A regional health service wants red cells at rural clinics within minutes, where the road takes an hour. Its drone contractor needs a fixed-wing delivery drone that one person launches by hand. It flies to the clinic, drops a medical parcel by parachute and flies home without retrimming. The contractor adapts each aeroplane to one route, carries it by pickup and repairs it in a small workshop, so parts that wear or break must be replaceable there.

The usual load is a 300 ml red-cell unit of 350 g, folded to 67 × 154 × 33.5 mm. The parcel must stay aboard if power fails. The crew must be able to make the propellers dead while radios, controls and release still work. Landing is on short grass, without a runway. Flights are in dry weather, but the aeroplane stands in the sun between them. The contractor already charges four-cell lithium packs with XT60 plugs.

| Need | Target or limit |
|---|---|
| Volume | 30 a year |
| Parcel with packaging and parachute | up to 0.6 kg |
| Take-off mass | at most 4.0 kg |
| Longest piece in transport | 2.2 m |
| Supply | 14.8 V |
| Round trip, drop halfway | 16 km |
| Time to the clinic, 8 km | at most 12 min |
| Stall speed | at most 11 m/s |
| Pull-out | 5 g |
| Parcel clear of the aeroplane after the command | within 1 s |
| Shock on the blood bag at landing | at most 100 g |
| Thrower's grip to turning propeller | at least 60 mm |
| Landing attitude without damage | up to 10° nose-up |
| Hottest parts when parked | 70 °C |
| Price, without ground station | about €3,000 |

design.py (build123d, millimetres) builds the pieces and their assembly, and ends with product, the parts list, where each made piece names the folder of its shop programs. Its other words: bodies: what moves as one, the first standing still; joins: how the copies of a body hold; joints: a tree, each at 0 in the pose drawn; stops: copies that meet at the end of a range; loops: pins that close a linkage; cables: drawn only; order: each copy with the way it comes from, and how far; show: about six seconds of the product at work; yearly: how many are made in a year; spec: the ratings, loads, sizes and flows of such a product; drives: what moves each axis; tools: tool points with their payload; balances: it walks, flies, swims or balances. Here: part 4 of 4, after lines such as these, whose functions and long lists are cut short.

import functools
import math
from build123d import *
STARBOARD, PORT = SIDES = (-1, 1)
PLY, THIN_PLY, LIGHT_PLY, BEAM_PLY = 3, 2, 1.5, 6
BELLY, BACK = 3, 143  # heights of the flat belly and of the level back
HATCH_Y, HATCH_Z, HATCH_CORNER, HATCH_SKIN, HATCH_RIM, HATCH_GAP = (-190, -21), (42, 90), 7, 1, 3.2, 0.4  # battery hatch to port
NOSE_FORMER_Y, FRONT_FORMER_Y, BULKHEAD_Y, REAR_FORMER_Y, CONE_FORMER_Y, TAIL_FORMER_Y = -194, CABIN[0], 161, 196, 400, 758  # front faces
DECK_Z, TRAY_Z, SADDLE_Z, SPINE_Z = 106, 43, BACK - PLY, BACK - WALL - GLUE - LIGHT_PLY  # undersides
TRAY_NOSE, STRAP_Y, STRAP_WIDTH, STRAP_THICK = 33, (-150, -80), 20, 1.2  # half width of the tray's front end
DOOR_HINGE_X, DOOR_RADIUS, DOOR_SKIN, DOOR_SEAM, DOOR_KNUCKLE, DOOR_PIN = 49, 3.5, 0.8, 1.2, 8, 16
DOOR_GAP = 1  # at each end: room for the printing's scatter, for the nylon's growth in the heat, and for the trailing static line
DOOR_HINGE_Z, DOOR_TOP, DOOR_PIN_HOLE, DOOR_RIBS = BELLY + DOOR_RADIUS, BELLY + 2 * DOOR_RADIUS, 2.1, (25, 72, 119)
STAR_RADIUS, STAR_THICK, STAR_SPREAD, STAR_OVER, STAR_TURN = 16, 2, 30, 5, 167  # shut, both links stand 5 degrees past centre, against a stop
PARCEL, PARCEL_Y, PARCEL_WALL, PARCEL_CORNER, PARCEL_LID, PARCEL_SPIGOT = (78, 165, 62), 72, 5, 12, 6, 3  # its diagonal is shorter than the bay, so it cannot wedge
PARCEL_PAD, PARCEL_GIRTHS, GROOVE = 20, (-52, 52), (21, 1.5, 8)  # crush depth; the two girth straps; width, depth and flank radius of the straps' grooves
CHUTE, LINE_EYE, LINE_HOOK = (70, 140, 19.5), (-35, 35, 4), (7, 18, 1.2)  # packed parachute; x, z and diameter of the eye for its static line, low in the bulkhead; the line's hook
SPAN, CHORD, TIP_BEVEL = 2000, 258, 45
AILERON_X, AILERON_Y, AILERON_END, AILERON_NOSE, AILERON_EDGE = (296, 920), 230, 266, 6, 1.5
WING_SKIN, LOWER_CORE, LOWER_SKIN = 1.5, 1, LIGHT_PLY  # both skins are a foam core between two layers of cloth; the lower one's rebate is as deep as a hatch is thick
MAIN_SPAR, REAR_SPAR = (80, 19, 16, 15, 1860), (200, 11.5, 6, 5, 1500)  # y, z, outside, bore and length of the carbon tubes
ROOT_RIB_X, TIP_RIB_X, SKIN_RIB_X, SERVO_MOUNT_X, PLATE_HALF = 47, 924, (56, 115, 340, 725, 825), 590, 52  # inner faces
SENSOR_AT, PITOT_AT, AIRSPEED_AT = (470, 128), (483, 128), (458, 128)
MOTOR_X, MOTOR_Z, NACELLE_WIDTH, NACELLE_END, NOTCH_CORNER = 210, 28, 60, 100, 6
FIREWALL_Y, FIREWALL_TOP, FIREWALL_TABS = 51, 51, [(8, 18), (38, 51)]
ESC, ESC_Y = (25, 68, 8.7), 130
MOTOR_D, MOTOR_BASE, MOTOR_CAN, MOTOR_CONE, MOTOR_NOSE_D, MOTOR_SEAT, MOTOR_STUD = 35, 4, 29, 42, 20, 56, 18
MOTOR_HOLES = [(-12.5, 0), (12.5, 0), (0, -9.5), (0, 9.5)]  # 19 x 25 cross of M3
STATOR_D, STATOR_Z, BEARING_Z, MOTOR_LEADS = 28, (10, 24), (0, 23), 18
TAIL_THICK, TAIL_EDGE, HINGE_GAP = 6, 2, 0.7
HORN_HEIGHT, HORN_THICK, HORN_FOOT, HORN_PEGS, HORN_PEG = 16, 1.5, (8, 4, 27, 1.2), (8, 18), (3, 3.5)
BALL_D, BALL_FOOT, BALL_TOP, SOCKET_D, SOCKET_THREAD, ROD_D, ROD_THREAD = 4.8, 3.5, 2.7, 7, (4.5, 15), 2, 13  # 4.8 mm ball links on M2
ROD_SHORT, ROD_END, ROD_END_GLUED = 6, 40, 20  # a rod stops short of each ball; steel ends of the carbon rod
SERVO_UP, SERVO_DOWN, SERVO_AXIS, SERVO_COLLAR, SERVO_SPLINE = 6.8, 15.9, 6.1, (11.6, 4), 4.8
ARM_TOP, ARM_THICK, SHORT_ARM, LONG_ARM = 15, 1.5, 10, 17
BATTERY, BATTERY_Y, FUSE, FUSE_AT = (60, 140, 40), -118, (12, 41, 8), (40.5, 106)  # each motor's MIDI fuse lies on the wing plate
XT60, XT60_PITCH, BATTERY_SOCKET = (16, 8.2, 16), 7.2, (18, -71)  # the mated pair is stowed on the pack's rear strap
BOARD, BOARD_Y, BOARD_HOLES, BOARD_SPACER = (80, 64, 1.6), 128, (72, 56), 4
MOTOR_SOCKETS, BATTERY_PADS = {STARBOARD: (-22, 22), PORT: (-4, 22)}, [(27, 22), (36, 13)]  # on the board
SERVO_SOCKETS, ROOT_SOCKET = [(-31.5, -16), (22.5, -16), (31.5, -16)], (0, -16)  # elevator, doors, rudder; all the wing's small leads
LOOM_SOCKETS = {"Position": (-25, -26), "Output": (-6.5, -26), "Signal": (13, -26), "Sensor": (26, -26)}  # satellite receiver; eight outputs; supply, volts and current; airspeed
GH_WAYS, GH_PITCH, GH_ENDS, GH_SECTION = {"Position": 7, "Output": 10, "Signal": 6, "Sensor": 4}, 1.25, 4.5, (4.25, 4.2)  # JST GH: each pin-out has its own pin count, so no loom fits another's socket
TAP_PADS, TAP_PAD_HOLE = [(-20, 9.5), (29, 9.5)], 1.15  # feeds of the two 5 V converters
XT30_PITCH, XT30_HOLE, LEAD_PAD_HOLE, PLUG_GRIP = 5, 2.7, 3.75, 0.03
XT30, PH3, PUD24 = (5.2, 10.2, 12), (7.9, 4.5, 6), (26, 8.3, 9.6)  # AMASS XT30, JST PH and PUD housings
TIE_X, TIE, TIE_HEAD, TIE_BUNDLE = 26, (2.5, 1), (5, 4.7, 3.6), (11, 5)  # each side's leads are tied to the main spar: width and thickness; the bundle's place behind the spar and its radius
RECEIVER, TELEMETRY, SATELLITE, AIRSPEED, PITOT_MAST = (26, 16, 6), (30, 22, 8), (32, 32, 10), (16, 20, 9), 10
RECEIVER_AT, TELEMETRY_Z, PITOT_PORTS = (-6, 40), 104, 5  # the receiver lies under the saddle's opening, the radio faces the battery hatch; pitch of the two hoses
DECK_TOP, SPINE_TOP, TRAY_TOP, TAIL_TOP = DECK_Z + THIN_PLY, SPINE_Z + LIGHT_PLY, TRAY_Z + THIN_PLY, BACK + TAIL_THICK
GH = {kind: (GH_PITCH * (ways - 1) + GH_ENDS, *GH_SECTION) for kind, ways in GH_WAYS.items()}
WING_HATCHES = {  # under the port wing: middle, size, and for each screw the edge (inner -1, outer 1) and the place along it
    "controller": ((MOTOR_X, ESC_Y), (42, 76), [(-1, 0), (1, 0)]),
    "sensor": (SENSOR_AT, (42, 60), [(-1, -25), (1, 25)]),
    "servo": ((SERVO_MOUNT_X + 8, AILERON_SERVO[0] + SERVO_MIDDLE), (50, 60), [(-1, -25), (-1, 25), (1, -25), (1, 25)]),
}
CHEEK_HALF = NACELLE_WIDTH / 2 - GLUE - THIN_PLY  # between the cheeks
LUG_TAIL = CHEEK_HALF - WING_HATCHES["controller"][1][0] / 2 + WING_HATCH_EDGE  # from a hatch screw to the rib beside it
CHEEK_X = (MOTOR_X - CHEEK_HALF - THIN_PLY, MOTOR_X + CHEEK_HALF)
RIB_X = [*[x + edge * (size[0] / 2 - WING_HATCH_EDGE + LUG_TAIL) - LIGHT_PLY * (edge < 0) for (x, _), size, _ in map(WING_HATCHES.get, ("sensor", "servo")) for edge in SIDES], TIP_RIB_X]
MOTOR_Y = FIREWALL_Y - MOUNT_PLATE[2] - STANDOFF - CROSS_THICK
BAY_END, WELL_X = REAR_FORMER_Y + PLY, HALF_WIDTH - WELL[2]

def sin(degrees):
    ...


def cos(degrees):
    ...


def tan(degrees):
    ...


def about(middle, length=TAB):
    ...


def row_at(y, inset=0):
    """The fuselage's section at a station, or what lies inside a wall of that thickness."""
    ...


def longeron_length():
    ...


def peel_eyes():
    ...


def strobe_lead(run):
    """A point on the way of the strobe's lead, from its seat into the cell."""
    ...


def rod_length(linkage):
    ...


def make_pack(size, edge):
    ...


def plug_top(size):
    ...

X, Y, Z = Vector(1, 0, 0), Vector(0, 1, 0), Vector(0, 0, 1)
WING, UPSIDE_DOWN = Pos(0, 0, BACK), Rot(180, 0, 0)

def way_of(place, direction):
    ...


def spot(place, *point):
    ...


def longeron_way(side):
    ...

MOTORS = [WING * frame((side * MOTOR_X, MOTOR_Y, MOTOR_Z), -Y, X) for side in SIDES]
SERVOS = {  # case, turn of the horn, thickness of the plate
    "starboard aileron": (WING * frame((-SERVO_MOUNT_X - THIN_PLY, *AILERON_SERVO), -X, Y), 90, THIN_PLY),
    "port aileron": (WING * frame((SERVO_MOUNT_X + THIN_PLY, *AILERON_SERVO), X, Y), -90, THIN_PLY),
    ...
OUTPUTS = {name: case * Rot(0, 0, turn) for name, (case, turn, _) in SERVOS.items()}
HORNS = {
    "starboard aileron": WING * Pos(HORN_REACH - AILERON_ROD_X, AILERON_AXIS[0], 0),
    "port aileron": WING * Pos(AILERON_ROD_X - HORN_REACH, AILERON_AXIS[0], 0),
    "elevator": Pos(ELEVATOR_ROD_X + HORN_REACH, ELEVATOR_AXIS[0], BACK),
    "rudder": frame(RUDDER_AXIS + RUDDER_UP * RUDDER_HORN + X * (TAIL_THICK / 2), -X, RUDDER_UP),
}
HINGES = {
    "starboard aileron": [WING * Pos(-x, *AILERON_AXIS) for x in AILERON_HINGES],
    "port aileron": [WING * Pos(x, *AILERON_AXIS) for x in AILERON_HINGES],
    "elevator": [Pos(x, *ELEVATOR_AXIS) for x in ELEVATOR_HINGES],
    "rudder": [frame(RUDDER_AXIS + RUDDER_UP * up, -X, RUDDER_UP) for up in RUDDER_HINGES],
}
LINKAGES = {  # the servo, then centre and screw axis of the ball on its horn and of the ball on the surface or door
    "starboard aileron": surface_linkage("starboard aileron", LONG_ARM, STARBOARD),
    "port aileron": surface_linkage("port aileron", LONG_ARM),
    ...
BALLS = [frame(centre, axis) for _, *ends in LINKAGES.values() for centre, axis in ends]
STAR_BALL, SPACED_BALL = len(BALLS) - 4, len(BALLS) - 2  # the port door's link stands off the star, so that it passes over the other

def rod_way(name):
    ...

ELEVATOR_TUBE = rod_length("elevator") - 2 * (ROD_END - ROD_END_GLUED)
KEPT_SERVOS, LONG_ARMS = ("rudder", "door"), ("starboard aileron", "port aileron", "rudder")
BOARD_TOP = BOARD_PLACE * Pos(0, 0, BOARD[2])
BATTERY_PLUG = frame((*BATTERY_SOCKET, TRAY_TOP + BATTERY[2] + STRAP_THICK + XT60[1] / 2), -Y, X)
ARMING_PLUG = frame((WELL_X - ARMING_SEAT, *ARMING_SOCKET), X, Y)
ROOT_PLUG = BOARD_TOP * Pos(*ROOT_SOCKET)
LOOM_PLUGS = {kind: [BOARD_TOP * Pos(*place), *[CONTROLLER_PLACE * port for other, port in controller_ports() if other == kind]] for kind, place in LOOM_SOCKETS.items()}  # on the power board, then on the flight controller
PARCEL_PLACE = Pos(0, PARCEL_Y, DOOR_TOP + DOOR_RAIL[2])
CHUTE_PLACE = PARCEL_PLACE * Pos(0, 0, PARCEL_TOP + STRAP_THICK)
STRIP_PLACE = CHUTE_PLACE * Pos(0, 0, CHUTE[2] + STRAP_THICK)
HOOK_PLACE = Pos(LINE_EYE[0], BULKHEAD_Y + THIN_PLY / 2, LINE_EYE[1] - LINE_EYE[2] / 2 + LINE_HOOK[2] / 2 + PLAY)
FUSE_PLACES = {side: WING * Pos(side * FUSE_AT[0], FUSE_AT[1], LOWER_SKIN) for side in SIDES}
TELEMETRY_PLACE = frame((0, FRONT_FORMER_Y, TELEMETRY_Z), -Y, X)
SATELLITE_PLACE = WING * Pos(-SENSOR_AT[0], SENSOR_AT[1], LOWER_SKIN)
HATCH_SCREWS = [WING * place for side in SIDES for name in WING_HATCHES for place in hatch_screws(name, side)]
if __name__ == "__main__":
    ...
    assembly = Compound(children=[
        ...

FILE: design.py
        SATELLITE_PLACE * make_pack(SATELLITE, 2),  # Satellite receiver-1
    ])


# ---- The product

def copies(piece, *numbers):
    return [f"{piece}-{number}" for number in numbers]


def numbered(piece, count, first=1):
    return copies(piece, *range(first, first + count))


def made(folder, material, finish):
    return {"folder": folder, "material": material, "finish": finish}


def bought(name, material, finish, grams, **more):
    return {"bought": name, "material": material, "finish": finish, "grams": grams, **more}


def thread(male, diameter, start, end):
    return {"male": male, "d": diameter, "pitch": {2: 0.4, 3: 0.5, 5: 0.8}[diameter], "from": list(start), "to": list(end)}


def rod_piece(folder, length, ends=2):
    threads = [thread(True, ROD_D, (0, 0, 0), (0, 0, ROD_THREAD)), thread(True, ROD_D, (0, 0, length), (0, 0, length - ROD_THREAD))]
    return {**made(folder, "stainless steel 304", "stainless steel"), "threads": threads[:ends]}


def put(names, way=None, travel=30, **more):
    names = [names] if isinstance(names, str) else names
    return {"put": names, **({"from": list(way), "travel": travel} if way is not None else {}), **more}


def bent(names, *moves):
    """A step whose way in has corners."""
    return put(names, path=[list(move) for move in moves])


def glued(piece, *others):
    return [[piece, other, "glue"] for other in others]


WHITE, RED, BROWN, NYLON = "#f2f2f0 paint", "#a32a20 paint", "#74503f paint", "white plastic"
MOTOR = "brushless outrunner motor 3536, 750 KV, 14.8 V 350 W, with 5 mm propeller adapter"
SERVO = "hobby servo micro 13 g, metal gears, 0.18 N m at 5 V"
HINGE, BALL_LINK = "nylon hinge point 3 mm, steel pin", "ball link M2, ball 4.8 mm"
PLYWOOD = ["Nose former", "Front bay former", "Rear bay former", "Cone former", "Tail former", "Bay bulkhead", "Bay wall", "Deck", "Battery tray",
           "Wing saddle", "Spine", "Wing plate", "Wing beam", "Root rib", "Rib", "Servo mount", "Firewall", "Parcel guide", "Parcel stop", "Nut keeper", "Servo keeper", "Beam packer"]
FOAM = {"Port fuselage half": WHITE, "Starboard fuselage half": WHITE, "Wing shell": WHITE, "Tailplane": WHITE, "Fin": WHITE, "Elevator": RED, "Rudder": RED,
        "Port aileron": BROWN, "Starboard aileron": BROWN, "Parcel box": "#e8702a paint", "Parcel lid": "#e8702a paint"}
GLASS_CLOTH = {"Wing cover": WHITE, "Skin facing": WHITE, "Tailplane skin": WHITE, "Fin skin": WHITE, "Elevator skin": RED, "Rudder skin": RED,
               **{name: "white fabric" for name in ("Wing liner", "Port cone liner", "Starboard cone liner", "Cabin liner")}}
PRINTED = ["Cowl", "Battery hatch", "Magnet lug", "Port door", "Starboard door", "Skid", "Horn", "Hatch lug", "Hatch ledge", "Bolt guide", "Door stop", "Door lug",
           "Tail skid", "Arming well", "Elevator guard", "Servo clamp"]


def folder_of(name):
    return name.lower().replace(" ", "_")


PIECES = {
    **{name: made(folder_of(name), "foam", finish) for name, finish in FOAM.items()},
    **{name: made(folder_of(name), "fabric", finish) for name, finish in GLASS_CLOTH.items()},
    **{name: made(folder_of(name), "plywood", "birch") for name in PLYWOOD},
    **{name: made(folder_of(name), "PA12", NYLON) for name in PRINTED},
    **{f"{name.capitalize()} hatch": made(f"{name}_hatch", "plywood", WHITE) for name in WING_HATCHES},
    **{name: made(folder_of(name), "foam", "white foam") for name in ("Lower skin", "Grip pad", "Skin rib", "Battery stop", "Crush pad")},
    "Nacelle cheek": made("nacelle_cheek", "plywood", "#3a2422 paint"),
    "Longeron": made("longeron", "spruce", "spruce"),
    "Cross mount": made("cross_mount", "aluminium 5052-H32", "black anodised"),
    "Mount plate": made("mount_plate", "aluminium 5052-H32", "aluminium"),
    "Power board": made("power_board", "FR4", "green"),
    "Aileron rod": rod_piece("aileron_rod", rod_length("port aileron")),
    "Rudder rod": rod_piece("rudder_rod", rod_length("rudder")),
    "Door rod": rod_piece("door_rod", rod_length("port door")),
    "Rod end": rod_piece("rod_end", ROD_END, 1),
    "Main spar": bought("carbon tube 16 x 15 x 1860, roll-wrapped", "carbon fibre", "black", 69),
    "Spar doubler": bought("carbon tube 14.9 x 14 x 600, roll-wrapped, telescoping", "carbon fibre", "black", 19),
    "Rear spar": bought("carbon tube 6 x 5 x 1500", "carbon fibre", "black", 20),
    **{name: bought("carbon tube 5 x 4 x 460, wrapped at 45 degrees", "carbon fibre", "black", 5) for name in ("Tailplane spar", "Torque tube")},
    "Spar cap": bought("carbon strip 5 x 0.5 x 460, pultruded, fibres lengthwise", "carbon fibre", "black", 1.8),
    "Fin spar": bought("carbon tube 4 x 3 x 245", "carbon fibre", "black", 2.1),
    "Elevator rod": bought(f"carbon tube 4 x 2.1 x {ELEVATOR_TUBE}", "carbon fibre", "black", 8.8),
    "Motor base": bought(MOTOR, "aluminium", "black anodised", 12, threads=[thread(False, 3, (x, y, 0), (x, y, MOTOR_BASE)) for x, y in MOTOR_HOLES]),
    "Motor bearing": bought(MOTOR, "steel", "steel", 1),
    "Motor stator": bought(MOTOR, "copper on silicon steel", "copper", 42),
    "Motor can": bought(MOTOR, "steel", "black anodised", 33),
    "Motor cone": bought(MOTOR, "aluminium", "#c9b25a anodised", 6),
    "Motor shaft": bought(MOTOR, "steel", "blackened steel", 10, threads=[thread(True, 5, (0, 0, MOTOR_SEAT), (0, 0, MOTOR_SEAT + MOTOR_STUD))]),
    "Propeller": bought("propeller 10.5 x 5, two blades, right-hand", "glass-filled nylon", "#505052 plastic", 15),
    "Speed controller": bought("brushless speed controller 40 A, 14.8 V, with brake", "circuit board in sleeve", "blue plastic", 26),
    "Servo case": bought(SERVO, "pa6, glass-filled", "#a03a34 plastic", 12.4),
    "Servo arm": bought(SERVO, "pom", NYLON, 1),
    "Short servo arm": bought(SERVO, "pom", NYLON, 0.9),
    "Servo star": bought(SERVO, "aluminium", "aluminium", 3),
    "Hinge fork": bought(HINGE, "nylon", NYLON, 0.2),
    "Hinge eye": bought(HINGE, "nylon", NYLON, 0.1),
    "Link ball": bought(BALL_LINK, "brass", "brass", 0.4),
    "Link socket": bought(BALL_LINK, "nylon", NYLON, 0.2, threads=[thread(False, ROD_D, (SOCKET_THREAD[1], 0, 0), (SOCKET_THREAD[0], 0, 0))]),
    "Battery": bought("lithium polymer battery pack 4S 14.8 V 8000 mAh, with charge protection and thermistor on its balance plug", "lithium polymer", "#2a2d33 plastic", 740),
    "Battery strap": bought("hook and loop strap 20 x 250", "fabric", "black fabric", 3),
    "Parcel strap": bought("webbing strap 20 x 380, with 90 of hook and loop", "fabric", "black fabric", 4.5),
    "Harness strap": bought("webbing strap 20 x 550, with 90 of hook and loop", "fabric", "black fabric", 6.5),
    "Line hook": bought("snap hook 19 x 8, wire 1.2", "stainless steel", "stainless steel", 0.4),
    "Fuse": bought("MIDI fuse 30 A 32 V, in line, sleeved", "copper in nylon", "black plastic", 5),
    "Battery plug": bought("XT60 plug, 60 A", "nylon", "yellow plastic", 4),
    "Arming plug": bought("XT60 loop plug with potted grip, 60 A, motor disconnect switch", "nylon", "red plastic", 6),
    "Arming socket": bought("XT60E panel socket, 60 A", "nylon", "yellow plastic", 5),
    "XT60 socket": bought("XT60 socket, 60 A", "nylon", "yellow plastic", 4),
    "XT30 socket": bought("XT30 board socket, 30 A", "nylon", "yellow plastic", 1),
    "XT30 plug": bought("XT30 plug, 30 A", "nylon", "yellow plastic", 1),
    "Servo socket": bought("JST PH board socket, 3 ways, 2 A", "nylon", NYLON, 0.2),
    "Servo plug": bought("JST PH plug, 3 ways, 2 A", "nylon", NYLON, 0.2),
    "Root socket": bought("JST PUD board socket, 24 ways, keyed, 3 A", "nylon", NYLON, 1.8),
    "Root plug": bought("JST PUD plug, 24 ways, latched, 3 A", "nylon", NYLON, 1.8),
    "Lead tie": bought("cable tie 2.5 x 100, nylon, 80 N", "pa66", "natural white nylon", 0.3, flexible=True),
    **{f"{kind} socket": bought(f"JST GH board socket, {ways} ways", "nylon", NYLON, round(ways / 30, 2)) for kind, ways in GH_WAYS.items()},
    **{f"{kind} plug": bought(f"JST GH plug, {ways} ways", "nylon", NYLON, round(ways / 30, 2)) for kind, ways in GH_WAYS.items()},
    "Flight controller": bought("flight controller 5 V, holes 30.5 x 30.5, with gyroscopes, barometer and grommets", "circuit board", "#1d2530 plastic", 12),
    "Control receiver": bought("control receiver 2.4 GHz, 5 V", "circuit board in sleeve", "black plastic", 4),
    "Telemetry radio": bought("telemetry radio 433 MHz, 5 V", "circuit board in sleeve", "#3b4048 plastic", 14),
    "Satellite receiver": bought("satellite receiver with compass, 5 V", "circuit board in case", "black plastic", 15),
    "Airspeed sensor": bought("differential airspeed sensor 5 V, I2C", "circuit board", "blue plastic", 4),
    "Pitot tube": bought("underwing pitot-static tube 4 mm", "aluminium", "aluminium", 4),

    "Strobe": bought("LED strobe 5 V 0.5 W", "polycarbonate", "#1c2438 plastic", 1),
    "Blood bag": bought("blood bag, red-cell unit 300 ml", "PVC", "#7a1420 plastic", 350, prop=True),
    "Parachute": bought("parachute 0.7 m of ripstop cloth, packed, with bridle, static line and break cord", "fabric", "red fabric", 51),
    "Parachute band": bought("loop tape 20 x 180", "fabric", "black fabric", 1.2),
    "Peel strip": bought("hook tape 25 x 150, with two eyelets", "fabric", "black fabric", 1.8),
    "Standoff": bought("aluminium round spacer M3 x 18, plain, outside 6", "aluminium", "black anodised", 1),
    "Wing washer": bought("large or penny washer ISO7093 M4, 12 x 1, zinc steel", "mild steel", "zinc steel", 0.77),
    "Nose dowel": bought("wood dowel 6 x 25, beech, fluted", "beech", "beech", 0.47),
    "Board spacer": bought("round spacer M3 x 4, bore 3.2, outside 6, nylon", "pa6", NYLON, 0.09),
    "Controller spacer": bought("round spacer M3 x 5, bore 3.2, outside 6, nylon", "pa6", NYLON, 0.12),
    "Link spacer": bought("round spacer M2 x 8, bore 2.2, outside 5, aluminium", "aluminium", "aluminium", 0.3),
    "Propeller nut": {"bought": "ISO7040 M5", "finish": "blackened steel"},
    "Propeller washer": {"bought": "ISO7089 M5", "finish": "blackened steel"},
    "Wing bolt": {"bought": "ISO4762 M4x60", "material": "aluminium 7075-T6", "finish": "black anodised"},
    "Mount screw": {"bought": "ISO7380 M3x30", "finish": "blackened steel"},
    **{name: {"bought": size} for name, size in {
        "Wing bolt nut": "ISO10511 M4", "Mount nut": "CLINCH M3", "Hatch screw": "TAPPING 2.2x8", "Door screw": "TAPPING 2.2x8", "Skid screw": "TAPPING 2.2x8", "Bolt ring": "ORING 3.8x1",
        "Wing dowel": "ISO2338 4x8", "Door pin": "ISO2338 2x16", "Magnet": "MAGNET 6x3", "Motor screw": "ISO7380 M3x6", "Servo screw": "ISO4762 M2x10",
        "Servo nut": "ISO10511 M2", "Link screw": "ISO4762 M2x12", "Long link screw": "ISO4762 M2x20", "Link nut": "ISO10511 M2", "Rod nut": "ISO4032 M2", "Board screw": "ISO7380 M3x12",
        "Controller screw": "ISO7380 M3x16", "Deck nut": "ISO10511 M3", "Arming screw": "TAPPING 2.9x9.5", "Guard screw": "ISO4762 M2x8", "Guard nut": "ISO10511 M2"}.items()},
}

LINK_NUMBER = {name: 2 * k + 1 for k, name in enumerate(LINKAGES)}  # of the ball at the servo's end; the next is at the far end
SERVO_NUMBER = {name: k + 1 for k, name in enumerate(SERVOS)}
HINGE_NUMBERS = {name: range(4 * k + 1, 4 * k + 1 + len(places)) for k, (name, places) in enumerate(HINGES.items())}
RODS = {"starboard aileron": ["Aileron rod-1"], "port aileron": ["Aileron rod-2"], "elevator": ["Elevator rod-1", "Rod end-1", "Rod end-2"], "rudder": ["Rudder rod-1"],
        "starboard door": ["Door rod-1"], "port door": ["Door rod-2"]}
PROPELLERS = {"starboard propeller": 1, "port propeller": 2}
PARCEL_COPIES = ["Parcel box-1", "Crush pad-1", "Blood bag-1", "Parcel lid-1", "Harness strap-1", "Parcel strap-1", "Parcel strap-2", "Parachute-1", "Parachute band-1", "Parachute band-2", "Peel strip-1"]


def surface_of(name):
    return f"{name.capitalize()}-1"


def output_of(servo):
    return f"Servo arm-{LONG_ARMS.index(servo) + 1}" if servo in LONG_ARMS else "Servo star-1" if servo == "door" else "Short servo arm-1"


def link_screw(number):
    return "Long link screw-1" if number == SPACED_BALL + 1 else f"Link screw-{number - (number > SPACED_BALL)}"


def ball_set(number):
    return [f"Link ball-{number}", link_screw(number), f"Link nut-{number}"] + ["Link spacer-1"] * (number == SPACED_BALL + 1)


BODIES = {
    "airframe": ["Deck-1"],
    **{name: [f"{piece}-{k}" for piece in ("Motor can", "Motor cone", "Motor shaft", "Propeller", "Propeller washer", "Propeller nut")] for name, k in PROPELLERS.items()},
    **{f"{servo} servo": [output_of(servo)] + [c for name, link in LINKAGES.items() if link[0] == servo for c in ball_set(LINK_NUMBER[name])] for servo in SERVOS},
    **{f"{name} rod": RODS[name] + copies("Link socket", k, k + 1) + copies("Rod nut", k, k + 1) for name, k in LINK_NUMBER.items()},
    **{name: [surface_of(name), *ball_set(k + 1)] + ([f"Horn-{SERVO_NUMBER[name]}", *copies("Hinge eye", *HINGE_NUMBERS[name])] if name in HORNS else []) for name, k in LINK_NUMBER.items()},
    "parcel": PARCEL_COPIES,
}
BODIES["elevator"] += ["Torque tube-1", *numbered("Elevator skin", 4)]
BODIES["rudder"] += numbered("Rudder skin", 2)
BODIES["starboard door"] += ["Door lug-1", *copies("Door screw", 1, 2)]
BODIES["port door"] += ["Door lug-2", *copies("Door screw", 3, 4)]

THROWS = {"starboard aileron": (-20, 20), "port aileron": (-20, 20), "elevator": (-20, 20), "rudder": (-25, 25)}
SERVO_TORQUE, SERVO_SPEED = 0.18, 600  # stalled; a servo holds a third of that for good
LEVERAGE = {"starboard aileron": (HORN_HEIGHT + AILERON_NOSE) / LONG_ARM, "port aileron": (HORN_HEIGHT + AILERON_NOSE) / LONG_ARM,
            "elevator": (HORN_HEIGHT + TAIL_THICK / 2) / SHORT_ARM, "rudder": (HORN_HEIGHT + TAIL_THICK / 2) / LONG_ARM}


def hinge(name, at, axis, **more):
    return {"name": name, "type": "hinge", "on": "airframe", "moves": name, "at": list(at), "axis": list(axis), **more}


JOINTS = [
    *[hinge(name, MOTORS[k - 1].position, -Y) for name, k in PROPELLERS.items()],
    *[hinge(name, places[0].position, way_of(places[0], X), range=THROWS[name]) for name, places in HINGES.items()],
    *[hinge(f"{name} servo", OUTPUTS[name].position, way_of(OUTPUTS[name], Z)) for name in HINGES],
    hinge("door servo", OUTPUTS["door"].position, Y, range=[0, STAR_TURN]),
    *[hinge(name, (side * DOOR_HINGE_X, PARCEL_Y, DOOR_HINGE_Z), -Y * side) for name, side in (("starboard door", STARBOARD), ("port door", PORT))],
    *[{"name": f"{name} rod", "type": "ball", "on": f"{servo} servo", "moves": f"{name} rod", "at": list(centre), "axis": list(axis)} for name, (servo, (centre, axis), _) in LINKAGES.items()],
    {"name": "drop", "type": "slide", "on": "airframe", "moves": "parcel", "at": list(PARCEL_PLACE.position), "axis": list(-Z), "range": [0, 170], "after": {"door servo": STAR_TURN}, "comes_out": True},
]

DRIVES = [
    *[{"joint": name, "by": [f"Motor stator-{k}", f"Motor can-{k}"], "rated": 0.18, "peak": 0.28, "speed": 60000} for name, k in PROPELLERS.items()],
    *[{"joint": name, "by": [f"Servo case-{SERVO_NUMBER[name]}", output_of(name)], "rated": round(SERVO_TORQUE * ratio / 3, 3), "peak": round(SERVO_TORQUE * ratio, 2), "speed": round(SERVO_SPEED / ratio)} for name, ratio in LEVERAGE.items()],
    {"joint": "door servo", "by": ["Servo case-5", "Servo star-1"], "rated": SERVO_TORQUE / 3, "peak": SERVO_TORQUE, "speed": SERVO_SPEED},
]

HALVES, BAY_WALLS, LINERS = ["Starboard fuselage half-1", "Port fuselage half-1"], numbered("Bay wall", 2), ["Starboard cone liner-1", "Port cone liner-1"]
INNER_FACINGS = {1: "Skin facing-1", 2: "Skin facing-4"}
SOCKETS = (("XT30", len(MOTOR_SOCKETS)), ("Servo", len(SERVO_SOCKETS)), ("Root", 1), *[(kind, 1) for kind in LOOM_SOCKETS])
PANEL_RIBS = {k: sorted([*zip(RIB_X, numbered("Rib", 5, 5 * k - 4)), *zip(SKIN_RIB_X, numbered("Skin rib", 5, 5 * k - 4)), *zip(CHEEK_X, numbered("Nacelle cheek", 2, 2 * k - 1))]) for k in (1, 2)}
RIBS = [(ROOT_RIB_X, "Root rib-1"), (ROOT_RIB_X, "Root rib-2"), *PANEL_RIBS[1], *PANEL_RIBS[2]]
LUG_RIBS = [min(PANEL_RIBS[1 + (place.position.X > 0)], key=lambda rib: abs(rib[0] - abs(spot(place, 0, LUG_TAIL).X)))[1] for place in HATCH_SCREWS]
JOINS = [
    *glued("Deck-1", *BAY_WALLS, "Front bay former-1", "Rear bay former-1", "Bay bulkhead-1"),
    *[join for wall in BAY_WALLS for join in glued(wall, "Front bay former-1", "Rear bay former-1", "Bay bulkhead-1", "Wing saddle-1")],
    *[join for k, wall in enumerate(BAY_WALLS) for join in glued(wall, *copies("Parcel guide", 2 * k + 1, 2 * k + 2))],
    *glued("Front bay former-1", "Parcel stop-1"), *glued("Bay bulkhead-1", *copies("Parcel stop", 2, 3)), ["Line hook-1", "Bay bulkhead-1", "linked"],
    *glued("Battery tray-1", "Nose former-1", "Front bay former-1", "Starboard fuselage half-1"), *glued("Battery stop-1", "Battery tray-1", "Front bay former-1"),
    *[join for guide in numbered("Bolt guide", 4) for join in glued(guide, "Deck-1", "Wing saddle-1")],
    *glued("Spine-1", "Rear bay former-1", "Cone former-1", "Tail former-1", "Servo keeper-1", "Fin-1"),
    *glued("Rear bay former-1", "Servo keeper-2", "Door stop-1"), *glued("Servo keeper-1", *copies("Servo nut", 7, 8)), *glued("Servo keeper-2", *copies("Servo nut", 9, 10)),
    *[join for k, sides in enumerate(zip(BAY_WALLS, HALVES), 1) for join in glued(f"Grip pad-{k}", *sides)],
    *[join for longeron in copies("Longeron", 1, 2) for join in glued(longeron, "Rear bay former-1", "Cone former-1", "Tail former-1")],
    *glued(*HALVES),
    *[join for half in HALVES for join in glued(half, "Nose former-1", "Front bay former-1", "Rear bay former-1", "Tail former-1", "Spine-1", "Tailplane-1", "Fin-1", *copies("Nose dowel", 1, 2))],
    *[join for k, (half, liner) in enumerate(zip(HALVES, LINERS), 1) for join in glued(half, liner, f"Cabin liner-{k}")], *glued("Cone former-1", *LINERS),
    *glued("Tail skid-1", "Rear bay former-1", "Cone former-1", *HALVES), *glued("Arming well-1", "Rear bay former-1", "Port fuselage half-1"),
    *glued("Deck-1", *numbered("Wing washer", 4)),
    *glued("Front bay former-1", *copies("Magnet lug", 1, 2), *copies("Door pin", 1, 3)), *glued("Hatch ledge-1", "Port fuselage half-1"),
    *glued("Rear bay former-1", "Wing saddle-1", *copies("Door pin", 2, 4)),
    *glued("Magnet lug-1", "Magnet-1"), *glued("Magnet lug-2", "Magnet-2"), *glued("Battery hatch-1", "Magnet-3", "Magnet-4"),
    ["Magnet-1", "Magnet-3", "magnet"], ["Magnet-2", "Magnet-4", "magnet"],
    # the straps close by hook and loop
    *[[strap, other, "tie"] for strap in copies("Battery strap", 1, 2) for other in ("Battery-1", "Battery tray-1")],
    *[[strap, other, "tie"] for strap in ("Harness strap-1", *copies("Parcel strap", 1, 2)) for other in ("Parcel box-1", "Parcel lid-1")],
    *[[other, f"Parcel strap-{k}", "sew"] for k in (1, 2) for other in ("Harness strap-1", f"Parachute band-{k}")],
    *[[band, "Parachute-1", "tie"] for band in copies("Parachute band", 1, 2)], *glued("Parcel box-1", "Crush pad-1"),
    *[["Peel strip-1", band, "rests"] for band in copies("Parachute band", 1, 2)],
    # these stick on foam tape, and are peeled off to be changed
    *glued("Deck-1", "Control receiver-1"), *glued("Front bay former-1", "Telemetry radio-1"), *glued("Wing plate-1", "Fuse-1", "Fuse-2"),
    *glued("Sensor hatch-1", "Satellite receiver-1"), *glued("Sensor hatch-2", "Airspeed sensor-1"),
    *[join for k in (1, 2) for join in glued(f"Controller hatch-{k}", f"Speed controller-{k}")],
    *[join for x, rib in RIBS for join in glued(rib, "Main spar-1", "Wing shell-1", "Wing liner-1", *["Rear spar-1"] * (x < REAR_SPAR[4] / 2))],
    *[join for k, rib in enumerate(LUG_RIBS, 1) for join in glued(f"Hatch lug-{k}", rib)],
    *[join for k in (1, 2) for piece in ("Wing beam", "Nut keeper") for join in glued(f"{piece}-{k}", "Root rib-1", "Root rib-2")],
    *[join for k in (1, 2) for join in glued(f"Wing beam-{k}", *numbered("Beam packer", 2, 2 * k - 1)) + glued(f"Nut keeper-{k}", *numbered("Wing bolt nut", 2, 2 * k - 1))],
    *[join for k in (1, 2) for piece in ("Wing beam", "Nut keeper") for join in glued(f"{piece}-{k}", *numbered("Wing washer", 2, 2 * k + 3))],
    *[[tie, "Main spar-1", "tie"] for tie in numbered("Lead tie", 2)], *glued("Main spar-1", "Spar doubler-1"),
    *[join for k in (1, 2) for join in glued(f"Firewall-{k}", *numbered("Mount plate", 4, 4 * k - 3))],
    *[[f"Mount nut-{k + 1}", f"Mount plate-{k // 4 * 4 + k % 4 // 2 + 3}", "press"] for k in range(8)],
    *glued("Wing plate-1", "Root rib-1", "Root rib-2", "Wing shell-1", "Wing dowel-1", "Wing dowel-2", *numbered("Beam packer", 4)),
    *[join for k in (1, 2) for piece in ("Firewall", "Cowl") for join in glued(f"{piece}-{k}", *copies("Nacelle cheek", 2 * k - 1, 2 * k))],
    *[join for k in (1, 2) for join in glued(f"Lower skin-{k}", "Wing shell-1", "Wing plate-1", *[rib for _, rib in PANEL_RIBS[k]]) + glued(f"Servo hatch-{k}", f"Servo mount-{k}")],
    *[join for k in (1, 2) for join in glued(f"Lower skin-{k}", *numbered("Skin facing", 2, 2 * k - 1)) + glued(INNER_FACINGS[k], "Wing shell-1", *[rib for _, rib in PANEL_RIBS[k]])],
    *glued("Wing shell-1", "Wing cover-1", "Wing liner-1", "Strobe-1"), *glued("Sensor hatch-2", "Pitot tube-1"),
    *glued("Tailplane-1", "Fin-1", *numbered("Tailplane spar", 2), *numbered("Spar cap", 2), *numbered("Tailplane skin", 4)), *glued("Elevator-1", "Torque tube-1", *numbered("Elevator skin", 4)),
    *glued("Fin-1", *numbered("Fin skin", 2)), *glued("Rudder-1", *numbered("Rudder skin", 2)), *glued("Fin spar-1", "Fin-1", "Spine-1", "Tail former-1"),
    *[join for name, fixed in zip(HINGES, ("Wing shell-1", "Wing shell-1", "Tailplane-1", "Fin-1")) for join in glued(fixed, *copies("Hinge fork", *HINGE_NUMBERS[name]))],
    *[join for name in HINGES for join in glued(surface_of(name), f"Horn-{SERVO_NUMBER[name]}", *copies("Hinge eye", *HINGE_NUMBERS[name]))],
    *glued(*RODS["elevator"]),
    *[["Power board-1", f"{kind} socket-{k + 1}", "solder"] for kind, count in SOCKETS for k in range(count)],
    # plugs hold by their sprung contacts or latches, and pull out by hand
    *[[f"{kind} socket-{k + 1}", f"{kind} plug-{k + 1}", "press"] for kind, count in SOCKETS for k in range(count)],
    *[["Flight controller-1", plug, "press"] for kind, places in LOOM_PLUGS.items() for plug in numbered(f"{kind} plug", len(places))[1:]],
    ["XT60 socket-1", "Battery plug-1", "press"], ["Arming socket-1", "Arming plug-1", "press"], ["XT60 socket-1", "Battery strap-2", "rests"],
]


def servo_steps(name):
    k, up = SERVO_NUMBER[name], way_of(SERVOS[name][0], Z)
    servo, screws, nuts = put([f"Servo case-{k}", output_of(name)], up, 25), put(copies("Servo screw", 2 * k - 1, 2 * k), up, 15), put(copies("Servo nut", 2 * k - 1, 2 * k), -up, 20)
    if name not in KEPT_SERVOS:
        return [servo, screws, nuts]
    kept = KEPT_SERVOS.index(name) + 1
    return [put(f"Servo keeper-{kept}", -up, 20), nuts, servo, bent(f"Servo clamp-{kept}", up * 3, way_of(SERVOS[name][0], X) * 15), screws]


def rod_group(name, *more):
    k, way = LINK_NUMBER[name], rod_way(name)
    ends = [put(end, way * sign) for end, sign in zip(RODS[name][1:], (-1, 1))]
    return {"group": f"{name} link", "steps": [put(RODS[name][0]), *ends, *[put(names, way * sign, 15) for n, sign in ((k, -1), (k + 1, 1)) for names in (f"Rod nut-{n}", [f"Link socket-{n}", f"Link ball-{n}"])], *more]}


def ball_steps(number):
    up = way_of(BALLS[number - 1], Z)
    return [put(link_screw(number), up, 21 if number == SPACED_BALL + 1 else 13), put(f"Link nut-{number}", -up, 5)]


def door_link_steps(name, lug):
    """The link gets its lug on the bench, and then goes on to the star."""
    k = LINK_NUMBER[name]
    return [rod_group(name, put(lug, -Y), *ball_steps(k + 1)), put(f"@{name} link", -Y), *ball_steps(k)]


def surface_steps(name, *let_in):
    """Horn and hinges go into the surface, and the hinges into the fixed part."""
    aft, hinges = way_of(HORNS[name], Y), [put([f"Hinge fork-{n}", f"Hinge eye-{n}"], -way_of(HORNS[name], Y), 20) for n in HINGE_NUMBERS[name]]
    return [{"group": name, "steps": [put(surface_of(name)), *let_in, put(f"Horn-{SERVO_NUMBER[name]}", -way_of(HORNS[name], Z), 10), *hinges]}, put(f"@{name}", aft, 40)]


def panel_steps(side):
    """One side's ribs go on from the spars' ends, then the lugs into the ribs, then the lower skin, whose slots space them."""
    k, out = (side + 3) // 2, X * side
    first, ribs = 4 * k - 3, [put(rib, out, round(MAIN_SPAR[4] / 2 - x) + 20) for x, rib in PANEL_RIBS[k]]
    cheek = [x for x, _ in PANEL_RIBS[k]].index(CHEEK_X[1])
    lugs = [[f"Hatch lug-{n}" for n, place in enumerate(HATCH_SCREWS, 1) if place.position.X * side > 0 > way_of(place, Y).dot(way)] for way in (X, -X)]
    return [
        *[{"group": f"nut plate {first + n}", "steps": [put(f"Mount plate-{first + n + 2}"), put(numbered("Mount nut", 2, first + 2 * n), Y)]} for n in (0, 1)],
        {"group": f"firewall {k}", "steps": [put(f"Firewall-{k}"), put(numbered("Mount plate", 2, first), -Y), *[put(f"@nut plate {first + n}", Y) for n in (0, 1)]]},
        {"group": f"lower skin {k}", "steps": [put(f"Lower skin-{k}"), put(f"Skin facing-{2 * k - 1}", -Z * side), put(f"Skin facing-{2 * k}", Z * side)]},
        *ribs[:cheek], put(f"@firewall {k}", out, 30), *ribs[cheek:], put(lugs[0], X, 8), put(lugs[1], -X, 8), put(f"@lower skin {k}", -Z),
    ]


def hatch_steps(k):
    """One side's hatches with what they carry."""
    sensors = [put("Satellite receiver-1", Z)] if k == 1 else [put("Pitot tube-1", -Z), put("Airspeed sensor-1", Z)]
    groups = {
        f"controller {k}": [put(f"Controller hatch-{k}"), put(f"Speed controller-{k}", Z)],
        f"sensors {k}": [put(f"Sensor hatch-{k}"), *sensors],
        f"aileron drive {k}": [put(f"Servo mount-{k}"), *servo_steps(list(SERVOS)[k - 1]), put(f"Servo hatch-{k}", -Z)],
    }
    return [*[step for name, steps in groups.items() for step in ({"group": name, "steps": steps}, put(f"@{name}", -Z))], put(numbered("Hatch screw", 8, 8 * k - 7), -Z)]


def aileron_steps(name):
    k = LINK_NUMBER[name]
    return [*surface_steps(name), rod_group(name), put(f"@{name} link", -Z, 30), *ball_steps(k), *ball_steps(k + 1)]


def motor_steps(k):
    unit = [f"Motor {part}-{k}" for part in ("base", "stator", "can", "cone", "shaft")] + copies("Motor bearing", 2 * k - 1, 2 * k)
    return [{"group": f"motor {k}", "steps": [put(unit), put(f"Cross mount-{k}", Y), put(numbered("Motor screw", 4, 4 * k - 3), Y)]},
            put(numbered("Standoff", 4, 4 * k - 3), -Y, 60), put(f"@motor {k}", -Y, 60), put(numbered("Mount screw", 4, 4 * k - 3), -Y, 60)]


def skin_steps(name, count, way):
    """The cloth on both faces of a tail surface."""
    return [put(numbered(f"{name} skin", count), -way), put(numbered(f"{name} skin", count, count + 1), way)]


ORDER = [
    # the deck with its boards
    put("Deck-1"),
    {"group": "board", "steps": [put("Power board-1"), put([socket for kind, count in SOCKETS for socket in numbered(f"{kind} socket", count)], Z)]},
    put(numbered("Board spacer", 4) + numbered("Controller spacer", 4), Z), put("@board", Z), put("Flight controller-1", Z),
    put(numbered("Board screw", 4) + numbered("Controller screw", 4), Z), put(numbered("Deck nut", 8), -Z),
    put("Control receiver-1", Z), put(numbered("Bolt ring", 4), Z), put(numbered("Bolt guide", 4), Z), put(numbered("Wing washer", 4), -Z), *servo_steps("elevator"),
    put([plug for kind, places in LOOM_PLUGS.items() for plug in numbered(f"{kind} plug", len(places))] + numbered("Servo plug", 3) + numbered("Root plug", 1) + numbered("XT30 plug", 2), Z),
    # the rear former with the door servo and its links
    {"group": "door drive", "steps": [
        put("Rear bay former-1"), *servo_steps("door"), put("Door stop-1", -Y),
        *door_link_steps("starboard door", "Door lug-1"), put("Link spacer-1", -Y), *door_link_steps("port door", "Door lug-2")]},
    # the frame
    put("Bay bulkhead-1", -Z), put("Bay wall-1", -X), put("Bay wall-2", X), put("@door drive", Y, 60), put("Front bay former-1", -Y),
    put(numbered("Parcel guide", 2), X, 10), put(numbered("Parcel guide", 2, 3), -X, 10),
    put("Parcel stop-1", Y, 10), put(copies("Parcel stop", 2, 3), -Y, 10), put("Grip pad-1", -X), put("Grip pad-2", X),
    put("Arming well-1", Y),
    put("Battery tray-1", -Y), put("Nose former-1", -Y), put("Battery stop-1", Z), put("Telemetry radio-1", -Y),
    *[step for k in (1, 2) for step in ({"group": f"lug {k}", "steps": [put(f"Magnet lug-{k}"), put(f"Magnet-{k}", X)]}, put(f"@lug {k}", -Y, 15))],
    {"group": "tail frame", "steps": [put("Spine-1"), put(["Cone former-1", "Tail former-1"], -Z), *servo_steps("rudder")]},
    put("@tail frame", Y), *[put(f"Longeron-{k}", longeron_way(side), longeron_length() + 20) for k, side in enumerate(SIDES, 1)],
    rod_group("elevator"), put("@elevator link", Y, 720), *ball_steps(LINK_NUMBER["elevator"]), put("Wing saddle-1", Z),
    put("Elevator guard-1", Z, 40), put("Guard screw-1", Z, 40), put("Guard nut-1", -Z, 110),
    # the skin and the tail
    {"group": "starboard skin", "steps": [put("Starboard fuselage half-1"), put(["Starboard cone liner-1", "Cabin liner-1"], X, 70)]},
    {"group": "port skin", "steps": [put("Port fuselage half-1"), put(["Port cone liner-1", "Cabin liner-2"], -X, 70), put("Hatch ledge-1", -X)]},
    put("@starboard skin", -X, 70), put(numbered("Nose dowel", 2), X), put("@port skin", X, 70),
    put(numbered("Skid", 2), -Z), put(numbered("Skid screw", 3), X), put(numbered("Skid screw", 3, 4), -X), put("Tail skid-1", -Z),
    put("Arming socket-1", X, 40), put(numbered("Arming screw", 2), X, 40),
    {"group": "tailplane", "steps": [put("Tailplane-1"), put(numbered("Tailplane spar", 2), -Z), put("Spar cap-1", -Z), put("Spar cap-2", Z), *skin_steps("Tailplane", 2, Z)]}, put("@tailplane", Z),
    {"group": "fin", "steps": [put("Fin-1"), put("Fin spar-1", X), *skin_steps("Fin", 1, X)]}, put("@fin", Z, 70),
    *surface_steps("elevator", put("Torque tube-1", -Z), *skin_steps("Elevator", 2, Z)), *ball_steps(LINK_NUMBER["elevator"] + 1),
    *surface_steps("rudder", *skin_steps("Rudder", 1, X)), rod_group("rudder"), put("@rudder link", Z), *ball_steps(LINK_NUMBER["rudder"]), *ball_steps(LINK_NUMBER["rudder"] + 1),
    # the wing
    {"group": "wing", "steps": [
        {"group": "spar", "steps": [put("Main spar-1"), put("Spar doubler-1", X, 1250)]},
        put("Root rib-1"), put("@spar", X, 1000), put("Rear spar-1", X, 1000),
        *[step for k in (1, 2) for step in ({"group": f"beam {k}", "steps": [put(f"Wing beam-{k}"), put(numbered("Wing washer", 2, 2 * k + 3), Z), put(f"Nut keeper-{k}", Z), put(numbered("Wing bolt nut", 2, 2 * k - 1), Z)]}, put(f"@beam {k}", X))],
        put("Root rib-2", X, 900),
        {"group": "plate", "steps": [put("Wing plate-1"), put(numbered("Beam packer", 4) + numbered("Fuse", 2), Z), put(numbered("Wing dowel", 2), -Z)]}, put("@plate", -Z),
        *panel_steps(STARBOARD), *panel_steps(PORT),
        {"group": "shell", "steps": [put("Wing shell-1"), put("Wing liner-1", -Z, 50), put("Wing cover-1", Z * cos(55) - Y * sin(55), 60)]},
        put(numbered("Lead tie", 2), in_place="tied"), put("@shell", Z, 70), put("Strobe-1", Z), *hatch_steps(1), *hatch_steps(2),
        put(numbered("Cowl", 2), Z), *aileron_steps("starboard aileron"), *aileron_steps("port aileron"), *motor_steps(1), *motor_steps(2)]},
    # wing, parcel and doors; in service the doors stay on, and open to take the parcel with the aeroplane on its back and the arming plug out
    put("@wing", Z), put(numbered("Wing bolt", 4), -Z, 170),
    {"group": "parcel", "steps": [put("Parcel box-1"), put("Crush pad-1", Z, 60), put("Blood bag-1", Z, 60), put("Parcel lid-1", Z),
                                  put("Harness strap-1", in_place="tied"), put(numbered("Parcel strap", 2), in_place="tied"), put(numbered("Parachute band", 2), Z), put("Parachute-1", Y, 140), put("Peel strip-1", Z)]},
    put("Line hook-1", in_place="opened"), put("@parcel", -Z, 105), put(["Starboard door-1", "Port door-1"], -Z),
    *[bent(f"Door pin-{k}", Y * way * (PLY + DOOR_KNUCKLE + 2 * DOOR_GAP), -Z * 20) for k, way in enumerate((1, -1, 1, -1), 1)], put(numbered("Door screw", 4), -Z),
    # battery, hatch and propellers
    put("Battery-1", X, 110), put(numbered("Battery strap", 2), in_place="threaded"),
    {"group": "connector", "steps": [put("XT60 socket-1"), put("Battery plug-1", -Y)]}, put("@connector", X, 70),
    {"group": "hatch", "steps": [put("Battery hatch-1"), put(copies("Magnet", 3, 4), -X)]},
    {**bent("@hatch", (1.3, 4.5, 0), X * 30), "turn": {"at": [row_at(HATCH_Y[0])[1] - HATCH_RIM, HATCH_Y[0], 0], "axis": list(Z), "angle": -4}},
    put(numbered("Propeller", 2), -Y), put(numbered("Propeller washer", 2), -Y), put(numbered("Propeller nut", 2), -Y), put("Arming plug-1", X),
]


def runs(points):
    return [(b - a).normalized() for a, b in zip(points, points[1:])]


def cable(diameter, colour, *corners):
    """Straight runs, with a bend of 3.2 diameters' radius at each corner."""
    points = [Vector(corner) for corner in corners]
    ways = runs(points)
    through = [(points[0], ways[0])]
    for corner, before, after in zip(points[1:], ways, ways[1:]):
        run = 3.2 * diameter * tan(before.get_angle(after) / 2)
        through += [(corner - before * run, before), (corner + after * run, after)]
    return {"d": diameter, "finish": f"{colour} rubber", "through": [["airframe", list(point), list(way)] for point, way in (*through, (points[-1], ways[-1]))]}


def ribbon(kind, beside, *corners):
    """Cores side by side, from a plug whose pins stand in a row along beside."""
    (diameter, colours), points, shifts = RIBBONS[kind], [Vector(corner) for corner in corners], [beside]
    for before, after in zip(runs(points), runs(points)[1:]):
        shifts.append(beside - before * (beside.dot(before + after) / before.dot(before + after)))
        beside = shifts[-1] - after * shifts[-1].dot(after)
    return [cable(diameter, colour, *[point + shift * diameter * (k - (len(colours) - 1) / 2) for point, shift in zip(points, [*shifts, beside])]) for k, colour in enumerate(colours)]


def rising(point, z):
    """Straight up from a plug or pad."""
    return [point, Vector(point.X, point.Y, z)]


def falling(point, z):
    return rising(point, z)[::-1]


MAIN_LEAD, POWER_LEAD, PHASE_LEAD, TAP_LEAD, HOSE = 4, 2.6, 2.4, 1.6, 3  # 12, 16, 17 and 20 AWG, and silicone hose
RIBBONS = {"servo": (1, ("orange", "red", "brown")), "signal": (1, ("white", "black")), "sensor": (0.8, ("red", "yellow", "green", "black")),
           "loom": (0.7, ("red", "orange", "yellow", "green", "blue", "black")), "outputs": (0.7, ("black", "black", *["white", "yellow", "green", "blue"] * 2))}
LOW_RUN, HIGH_RUN, WING_RUN, OVER_ESC = 130, 135, BACK + 13, BACK + 17  # heights of the runs in the fuselage and in the wing
SERVO_PLUGS = dict(zip(["elevator", "door", "rudder"], [spot(BOARD_TOP, *at, plug_top(PH3)) for at in SERVO_SOCKETS]))
ROOT_LEADS = {  # place along the root plug, side, layer behind the main spar, and y of the run through the ribs
    "position": (-9.5, STARBOARD, 0, 101), "strobe": (-5.5, STARBOARD, 1, 107), "starboard aileron": (-2.2, STARBOARD, 2, 112), "starboard motor": (0.7, STARBOARD, 3, 116),
    "port motor": (3, PORT, 2, 116), "port aileron": (6, PORT, 1, 112), "airspeed": (9.5, PORT, 0, 104),
}
SPAR_BACK, ROOT_RUN = Vector(0, MAIN_SPAR[0] + MAIN_SPAR[2] / 2, BACK + MAIN_SPAR[1]), SKIN_RIB_X[0] + 10
LOOM_ENDS = {kind: [spot(place, 0, 0, plug_top(GH[kind])) for place in places] for kind, places in LOOM_PLUGS.items()}
SERVO_LEADS = {name: spot(case, SERVO_AXIS, 0, 4 - SERVO_DOWN) for name, (case, _, _) in SERVOS.items()}


def battery_cables():  # the motors' plus runs through the arming plug; the two taps for the 5 V rails, and minus, straight to the board
    (minus, plus), (into, out) = ([spot(place, x, 0, 0) for x in about(0, XT60_PITCH)] for place in (BATTERY_PLUG, ARMING_PLUG))
    pads, taps = ([spot(BOARD_TOP, *pad) for pad in places] for places in (BATTERY_PADS, TAP_PADS))
    cells, window, low, aft = BATTERY_Y - BATTERY[1] / 2 + 4, DECK_TOP + 14, LOW_RUN - 4, LOW_RUN - 2

    def to_bay(pin):
        return [pin, pin + Y * 9, Vector(pin.X, FRONT_FORMER_Y - 16, pin.Z - plus.Z + window), Vector(pin.X, FRONT_FORMER_Y + 14, pin.Z - plus.Z + window)]

    return [
        *[cable(MAIN_LEAD, colour, (pin.X, cells, TRAY_TOP + BATTERY[2]), (pin.X, cells + 10, pin.Z - 2), pin - (0, 62, 2), pin - Y * 40, pin - Y * plug_top(XT60)) for pin, colour in ((plus, "red"), (minus, "black"))],
        cable(MAIN_LEAD, "red", *to_bay(plus), (42, 24, LOW_RUN + 2), (42, 146, HIGH_RUN), (23, 172, aft), (23, BAY_END + 2, aft), (13, into.Y, aft), (13, into.Y, into.Z), into),
        cable(MAIN_LEAD, "red", out, (5, out.Y, out.Z), (5, out.Y, aft), (16, BAY_END + 2, aft), (16, 170, aft), *falling(pads[0], aft)),
        cable(MAIN_LEAD, "black", *to_bay(minus), (41, 36, low - 1), (41, 110, low), *falling(pads[1], low + 1)),
        cable(TAP_LEAD, "red", *to_bay(plus + (-0.8, 0, 2.9)), (-21, 20, low), (-21, 95, low), (-18, 108, low), *falling(taps[0], low)),
        cable(TAP_LEAD, "red", *to_bay(plus + (0.8, 0, 2.9)), (21, 20, low), (21, 100, low), (16, 112, low), *falling(taps[1], low)),
    ]


def from_root(name):
    """A ribbon's way from the root plug through its tie on the main spar, and through the root rib."""
    x, side, layer, lane = ROOT_LEADS[name]
    tied = SPAR_BACK + (0, 0.7 + 1.1 * layer, 1)
    return [*rising(spot(ROOT_PLUG, x, 0, plug_top(PUD24)), HIGH_RUN), (x, tied.Y, BACK + 8), tied + X * x, tied + X * side * (TIE_X + 3), (side * (ROOT_RIB_X - 3), lane - 2, tied.Z), (side * ROOT_RUN, lane, OVER_ESC)]


def wing_cables(side):  # of one motor, its fuse and speed controller, and the aileron's servo
    name, x, level, leads = ("starboard", "port")[side == PORT], side * MOTOR_X, BACK + LOWER_SKIN + 5.5, BACK + MOTOR_Z - MOTOR_LEADS - 0.5
    inside = x - side * (CHEEK_HALF - 2)
    (front, back), cheek, root = about(ESC_Y, ESC[1]), x - side * (NACELLE_WIDTH / 2 + 8), side * ROOT_RUN
    plus, minus = (spot(BOARD_TOP * Pos(*MOTOR_SOCKETS[side]), 0, y, plug_top(XT30)) for y in about(0, XT30_PITCH))
    fuse_in, fuse_out = (spot(FUSE_PLACES[side], 0, y, FUSE[2]) for y in (-15, 15))
    servo, lane, tied = SERVO_LEADS[f"{name} aileron"], ROOT_LEADS[f"{name} aileron"][3], [SPAR_BACK + (0, 1.6 + 2.8 * k, -2.6) for k in (0, 1)]

    def to_controller(k):
        return [(cheek, back + 10 + 4 * k, WING_RUN), (inside, back + 10 + 4 * k, WING_RUN), (x + side * 7 * k, back + 10 + 4 * k, level), (x + side * 7 * k, back, level)]

    return [
        *[cable(PHASE_LEAD, "black", (x + k * 6, front, level), (x + k * 6, front - 6, level), (x + k * 3.4, FIREWALL_Y + 14, level - 1), (x + k * 3.4, MOTOR_Y + 8, leads), (x + k * 3.4, MOTOR_Y, leads)) for k in (-1, 0, 1)],
        cable(POWER_LEAD, "red", *rising(plus, tied[0].Z - 2), tied[0] + X * side * 13.5, tied[0] + X * side * (TIE_X + 8), fuse_in),
        cable(POWER_LEAD, "red", *rising(fuse_out, OVER_ESC + 3), (root, fuse_out.Y, OVER_ESC + 3), *to_controller(0)),
        cable(POWER_LEAD, "black", *rising(minus, tied[1].Z + 4), tied[1] + X * side * 16.5, tied[1] + X * side * (TIE_X + 6), (root, fuse_out.Y + 4, WING_RUN), *to_controller(1)),
        *ribbon("signal", X, *from_root(f"{name} motor"), (cheek, back + 6, WING_RUN), (inside, back + 6, WING_RUN), (x - side * 8, back + 6, level), (x - side * 8, back, level)),
        *ribbon("servo", X, *from_root(f"{name} aileron"), (x + side * 50, lane, OVER_ESC), (side * (RIB_X[0] - 20), lane + 38, OVER_ESC), servo + Y * 8 - X * side * 30 + Z * 2, servo + Y * 8, servo),
    ]

def sensor_cables():  # strobe, airspeed sensor with its hoses for total and static pressure, radios, satellite receiver, and the looms between the two boards
    lamp, air, sky = (ROOT_LEADS[name][3] for name in ("strobe", "airspeed", "position"))
    airspeed, pitot = spot(WING, *AIRSPEED_AT, LOWER_SKIN + AIRSPEED[2]), spot(WING, *PITOT_AT, PITOT_MAST)
    satellite, receiver, radio = spot(SATELLITE_PLACE, 0, -10, SATELLITE[2]), Vector(*RECEIVER_AT, DECK_TOP + RECEIVER[2]) + X * 2, spot(TELEMETRY_PLACE, 6, TELEMETRY[1] / 2, TELEMETRY[2] / 2)
    (sky_socket, sky_port), outputs, supply, (air_socket, air_port, control, telemetry) = LOOM_ENDS.values()
    return [
        *ribbon("servo", X, *from_root("strobe"), (-RIB_X[3] - 20, lamp, OVER_ESC), (-SKIN_RIB_X[-1] - 15, lamp + 55, WING_RUN + 1), spot(WING, strobe_lead(13)), spot(WING, strobe_lead(0))),
        *ribbon("sensor", X, *from_root("airspeed"), (MOTOR_X + 100, air, OVER_ESC), *falling(airspeed - X * 4, OVER_ESC)),
        *[cable(HOSE, "white", *rising(pitot + Y * y, BACK + 23), *falling(airspeed + (3, y, 0), BACK + 23)) for y in about(0, PITOT_PORTS)],
        *[core for port, unit in ((control, receiver), (telemetry, radio)) for core in ribbon("sensor", X, *rising(port, LOW_RUN - 1), *falling(unit, LOW_RUN - 1))],
        *ribbon("loom", X, *from_root("position"), (-MOTOR_X - 50, sky, OVER_ESC), (satellite.X, sky, OVER_ESC + 4), *falling(satellite, OVER_ESC + 4)),
        *[core for kind, (socket, port) in (("outputs", outputs), ("loom", supply)) for core in ribbon(kind, X, *rising(socket, LOW_RUN), *falling(port, LOW_RUN))],
        *[core for kind, socket, port in (("sensor", air_socket, air_port), ("loom", sky_socket, sky_port))
          for core in ribbon(kind, X, *rising(socket, HIGH_RUN), (socket.X, port.Y, HIGH_RUN), *falling(port, HIGH_RUN))],
    ]


def servo_cables():  # of the three servos in the fuselage; they pass beside the elevator's guard
    (elevator, door, rudder), plugs = (SERVO_LEADS[name] for name in SERVO_PLUGS), [rising(plug, LOW_RUN + 1) for plug in SERVO_PLUGS.values()]
    edge, above, hole = BOARD_Y + BOARD[1] / 2, DECK_TOP + 8, (-34, BULKHEAD_Y + 12)
    return [
        *ribbon("servo", X, *plugs[0], (*hole, LOW_RUN + 1), (*hole, elevator.Z + 2), (hole[0], elevator.Y - 2.5, elevator.Z), elevator + (-3, -2.5, 0), elevator),
        *ribbon("servo", X, *plugs[1], (8, BOARD_Y + 4, LOW_RUN + 1), (8, edge, above + 4), (8, edge + 15, above), (8, door.Y, above), *falling(door, DECK_Z - 15)),
        *ribbon("servo", X, *plugs[2], (15, BOARD_Y + 8, LOW_RUN + 1), (15, edge, above + 4), (15, edge + 15, above), (22, BAY_END + 10, above), (21, CONE_FORMER_Y, 122), rudder + (16, 8, 0), rudder + Y * 8, rudder),
    ]


def cord(diameter, first_body, *corners):
    """From that body to the parcel, and on along it."""
    through = cable(diameter, "white", *corners)["through"]
    return {"d": diameter, "finish": "white fabric", "through": [[first_body if k == 0 else "parcel", *point] for k, (_, *point) in enumerate(through)]}


def static_line():  # 0.45 m, clipped to the bulkhead within a finger's reach; its slack lies in folds under the peel strip, and it ends in the strip's rear eyelet
    hook, eye = spot(HOOK_PLACE, 0, -LINE_HOOK[0] / 2, -LINE_HOOK[1] / 2), spot(STRIP_PLACE, *peel_eyes()[1], STRAP_THICK / 2)
    edge, band, top = CHUTE[0] / 2 - 8, PARCEL_GIRTHS[1] - STRAP_WIDTH / 2, eye.Z - 1.5 * STRAP_THICK + 0.4
    folds = [(way * x, PARCEL_Y + 6 * k, top) for k, way in enumerate((1, -1, 1, -1, 1)) for x in (4 - edge, edge - 4)]
    return cord(0.8, "airframe", hook, (hook.X, hook.Y - 1, eye.Z), (-edge, eye.Y, eye.Z), (-edge, PARCEL_Y + band - 2, eye.Z), (-edge, PARCEL_Y, top), *folds[1:],
                (edge - 4, PARCEL_Y + band - 2, eye.Z), (edge - 4, eye.Y + 9, eye.Z), (0, eye.Y + 9, eye.Z), eye)


def break_cord():  # cotton, 10 N, from the strip's front eyelet to the canopy's crown: it draws the canopy out, and parts
    eye = spot(STRIP_PLACE, *peel_eyes()[0], STRAP_THICK / 2)
    return cord(0.5, "parcel", eye, spot(CHUTE_PLACE, 0, -CHUTE[1] / 2, CHUTE[2] - 8))


def bridle():  # its two legs are sewn to the long strap, so that the parcel hangs level, crush pad down
    legs = [((spot(CHUTE_PLACE, 0, way * CHUTE[1] / 2, CHUTE[2] / 2), Y * way), (spot(CHUTE_PLACE, 0, way * (CHUTE[1] / 2 + 9), -2 * STRAP_THICK), -Z)) for way in (-1, 1)]
    return [{"d": 2, "finish": "white fabric", "through": [["parcel", list(point), list(way)] for point, way in leg]} for leg in legs]


def flying(seconds, turns, **moves):
    return {"move": {**{name: 360 * turns for name in PROPELLERS}, **{name.replace("_", " "): value for name, value in moves.items()}}, "seconds": seconds, "steady": True}


product = {
    "name": "Fixed-wing medical delivery drone",
    "yearly": 30,
    "balances": True,
    "pieces": PIECES,
    "bodies": BODIES,
    "joins": JOINS,
    "joints": JOINTS,
    "loops": [{"between": [f"{name} rod", name], "at": list(centre), "axis": list(axis), "type": "ball"} for name, (_, _, (centre, axis)) in LINKAGES.items()],
    "stops": [{"joint": "door servo", "at": 0, "between": ["Link spacer-1", "Door stop-1"]}],
    "drives": DRIVES,
    "tools": [{"on": "Deck-1", "at": [0, PARCEL_Y, PARCEL[2]], "payload_kg": 0.6}],  # the parcel lies below the deck, on the two doors
    # Rails: motors 14.8 V, 46 A at full power on a fresh pack, through the arming plug and the shunt on the power board. With that plug out both motors are dead,
    #   and doors, radios and controls still work; the battery plug cuts everything.
    #   Servo rail 5 V 3 A and avionics rail 5 V 1 A: each has its own tap from the battery plug, and its own fuse and step-down converter on the power board.
    # Each motor (23 A at 16 V, 10,300 rpm): its 40 A speed controller by three phase leads, which also give the rotor's position; the controller takes power by an XT30 plug
    #   and a 30 A fuse of its own, and its signal by the root plug. No brakes and no fans: the controller stops the propeller, and the slipstream cools both.
    # Each servo (0.55 A stalled, with its own driver and potentiometer): servo rail and signal, by a PH plug in the fuselage and by the root plug in the wing. Strobe (0.1 A): avionics rail and signal by the root plug.
    # Flight controller: avionics rail, battery voltage and current by a GH loom of 6 ways, its eight outputs by one of 10 ways. It is set to start the motors only after the throw.
    # Control receiver and telemetry radio: each by a GH plug of 4 ways on the flight controller. Airspeed sensor (with two hoses to the pitot-static tube) and satellite receiver
    #   with compass: by the root plug, the power board and a GH loom each, of 4 and 7 ways. All GH plugs of 4 ways have 5 V on pin 1, two signals, and ground on pin 4.
    # The wing parts at the root plug and the two XT30 plugs. Between these and the ties, and at the hatches, the leads are 60 mm longer than drawn, and fold up into the wing;
    #   the phase leads part at bullet plugs
    "cables": [*battery_cables(), *wing_cables(STARBOARD), *wing_cables(PORT), *servo_cables(), *sensor_cables(), static_line(), break_cord(), *bridle()],
    "order": ORDER,
    "show": [
        flying(1, 3, starboard_aileron=20, port_aileron=-20, elevator=20, rudder=25),
        flying(1.2, 7, starboard_aileron=-20, port_aileron=20, elevator=-20, rudder=-25),
        flying(0.8, 10, starboard_aileron=0, port_aileron=0, elevator=0, rudder=0),
        flying(1, 13, door_servo=STAR_TURN),
        flying(1.2, 17, drop=170),
        flying(0.8, 20, door_servo=0),
    ],
    "spec": {"size": [SPAN, None, None], "grams": 2900, "volts": 14.8},
}
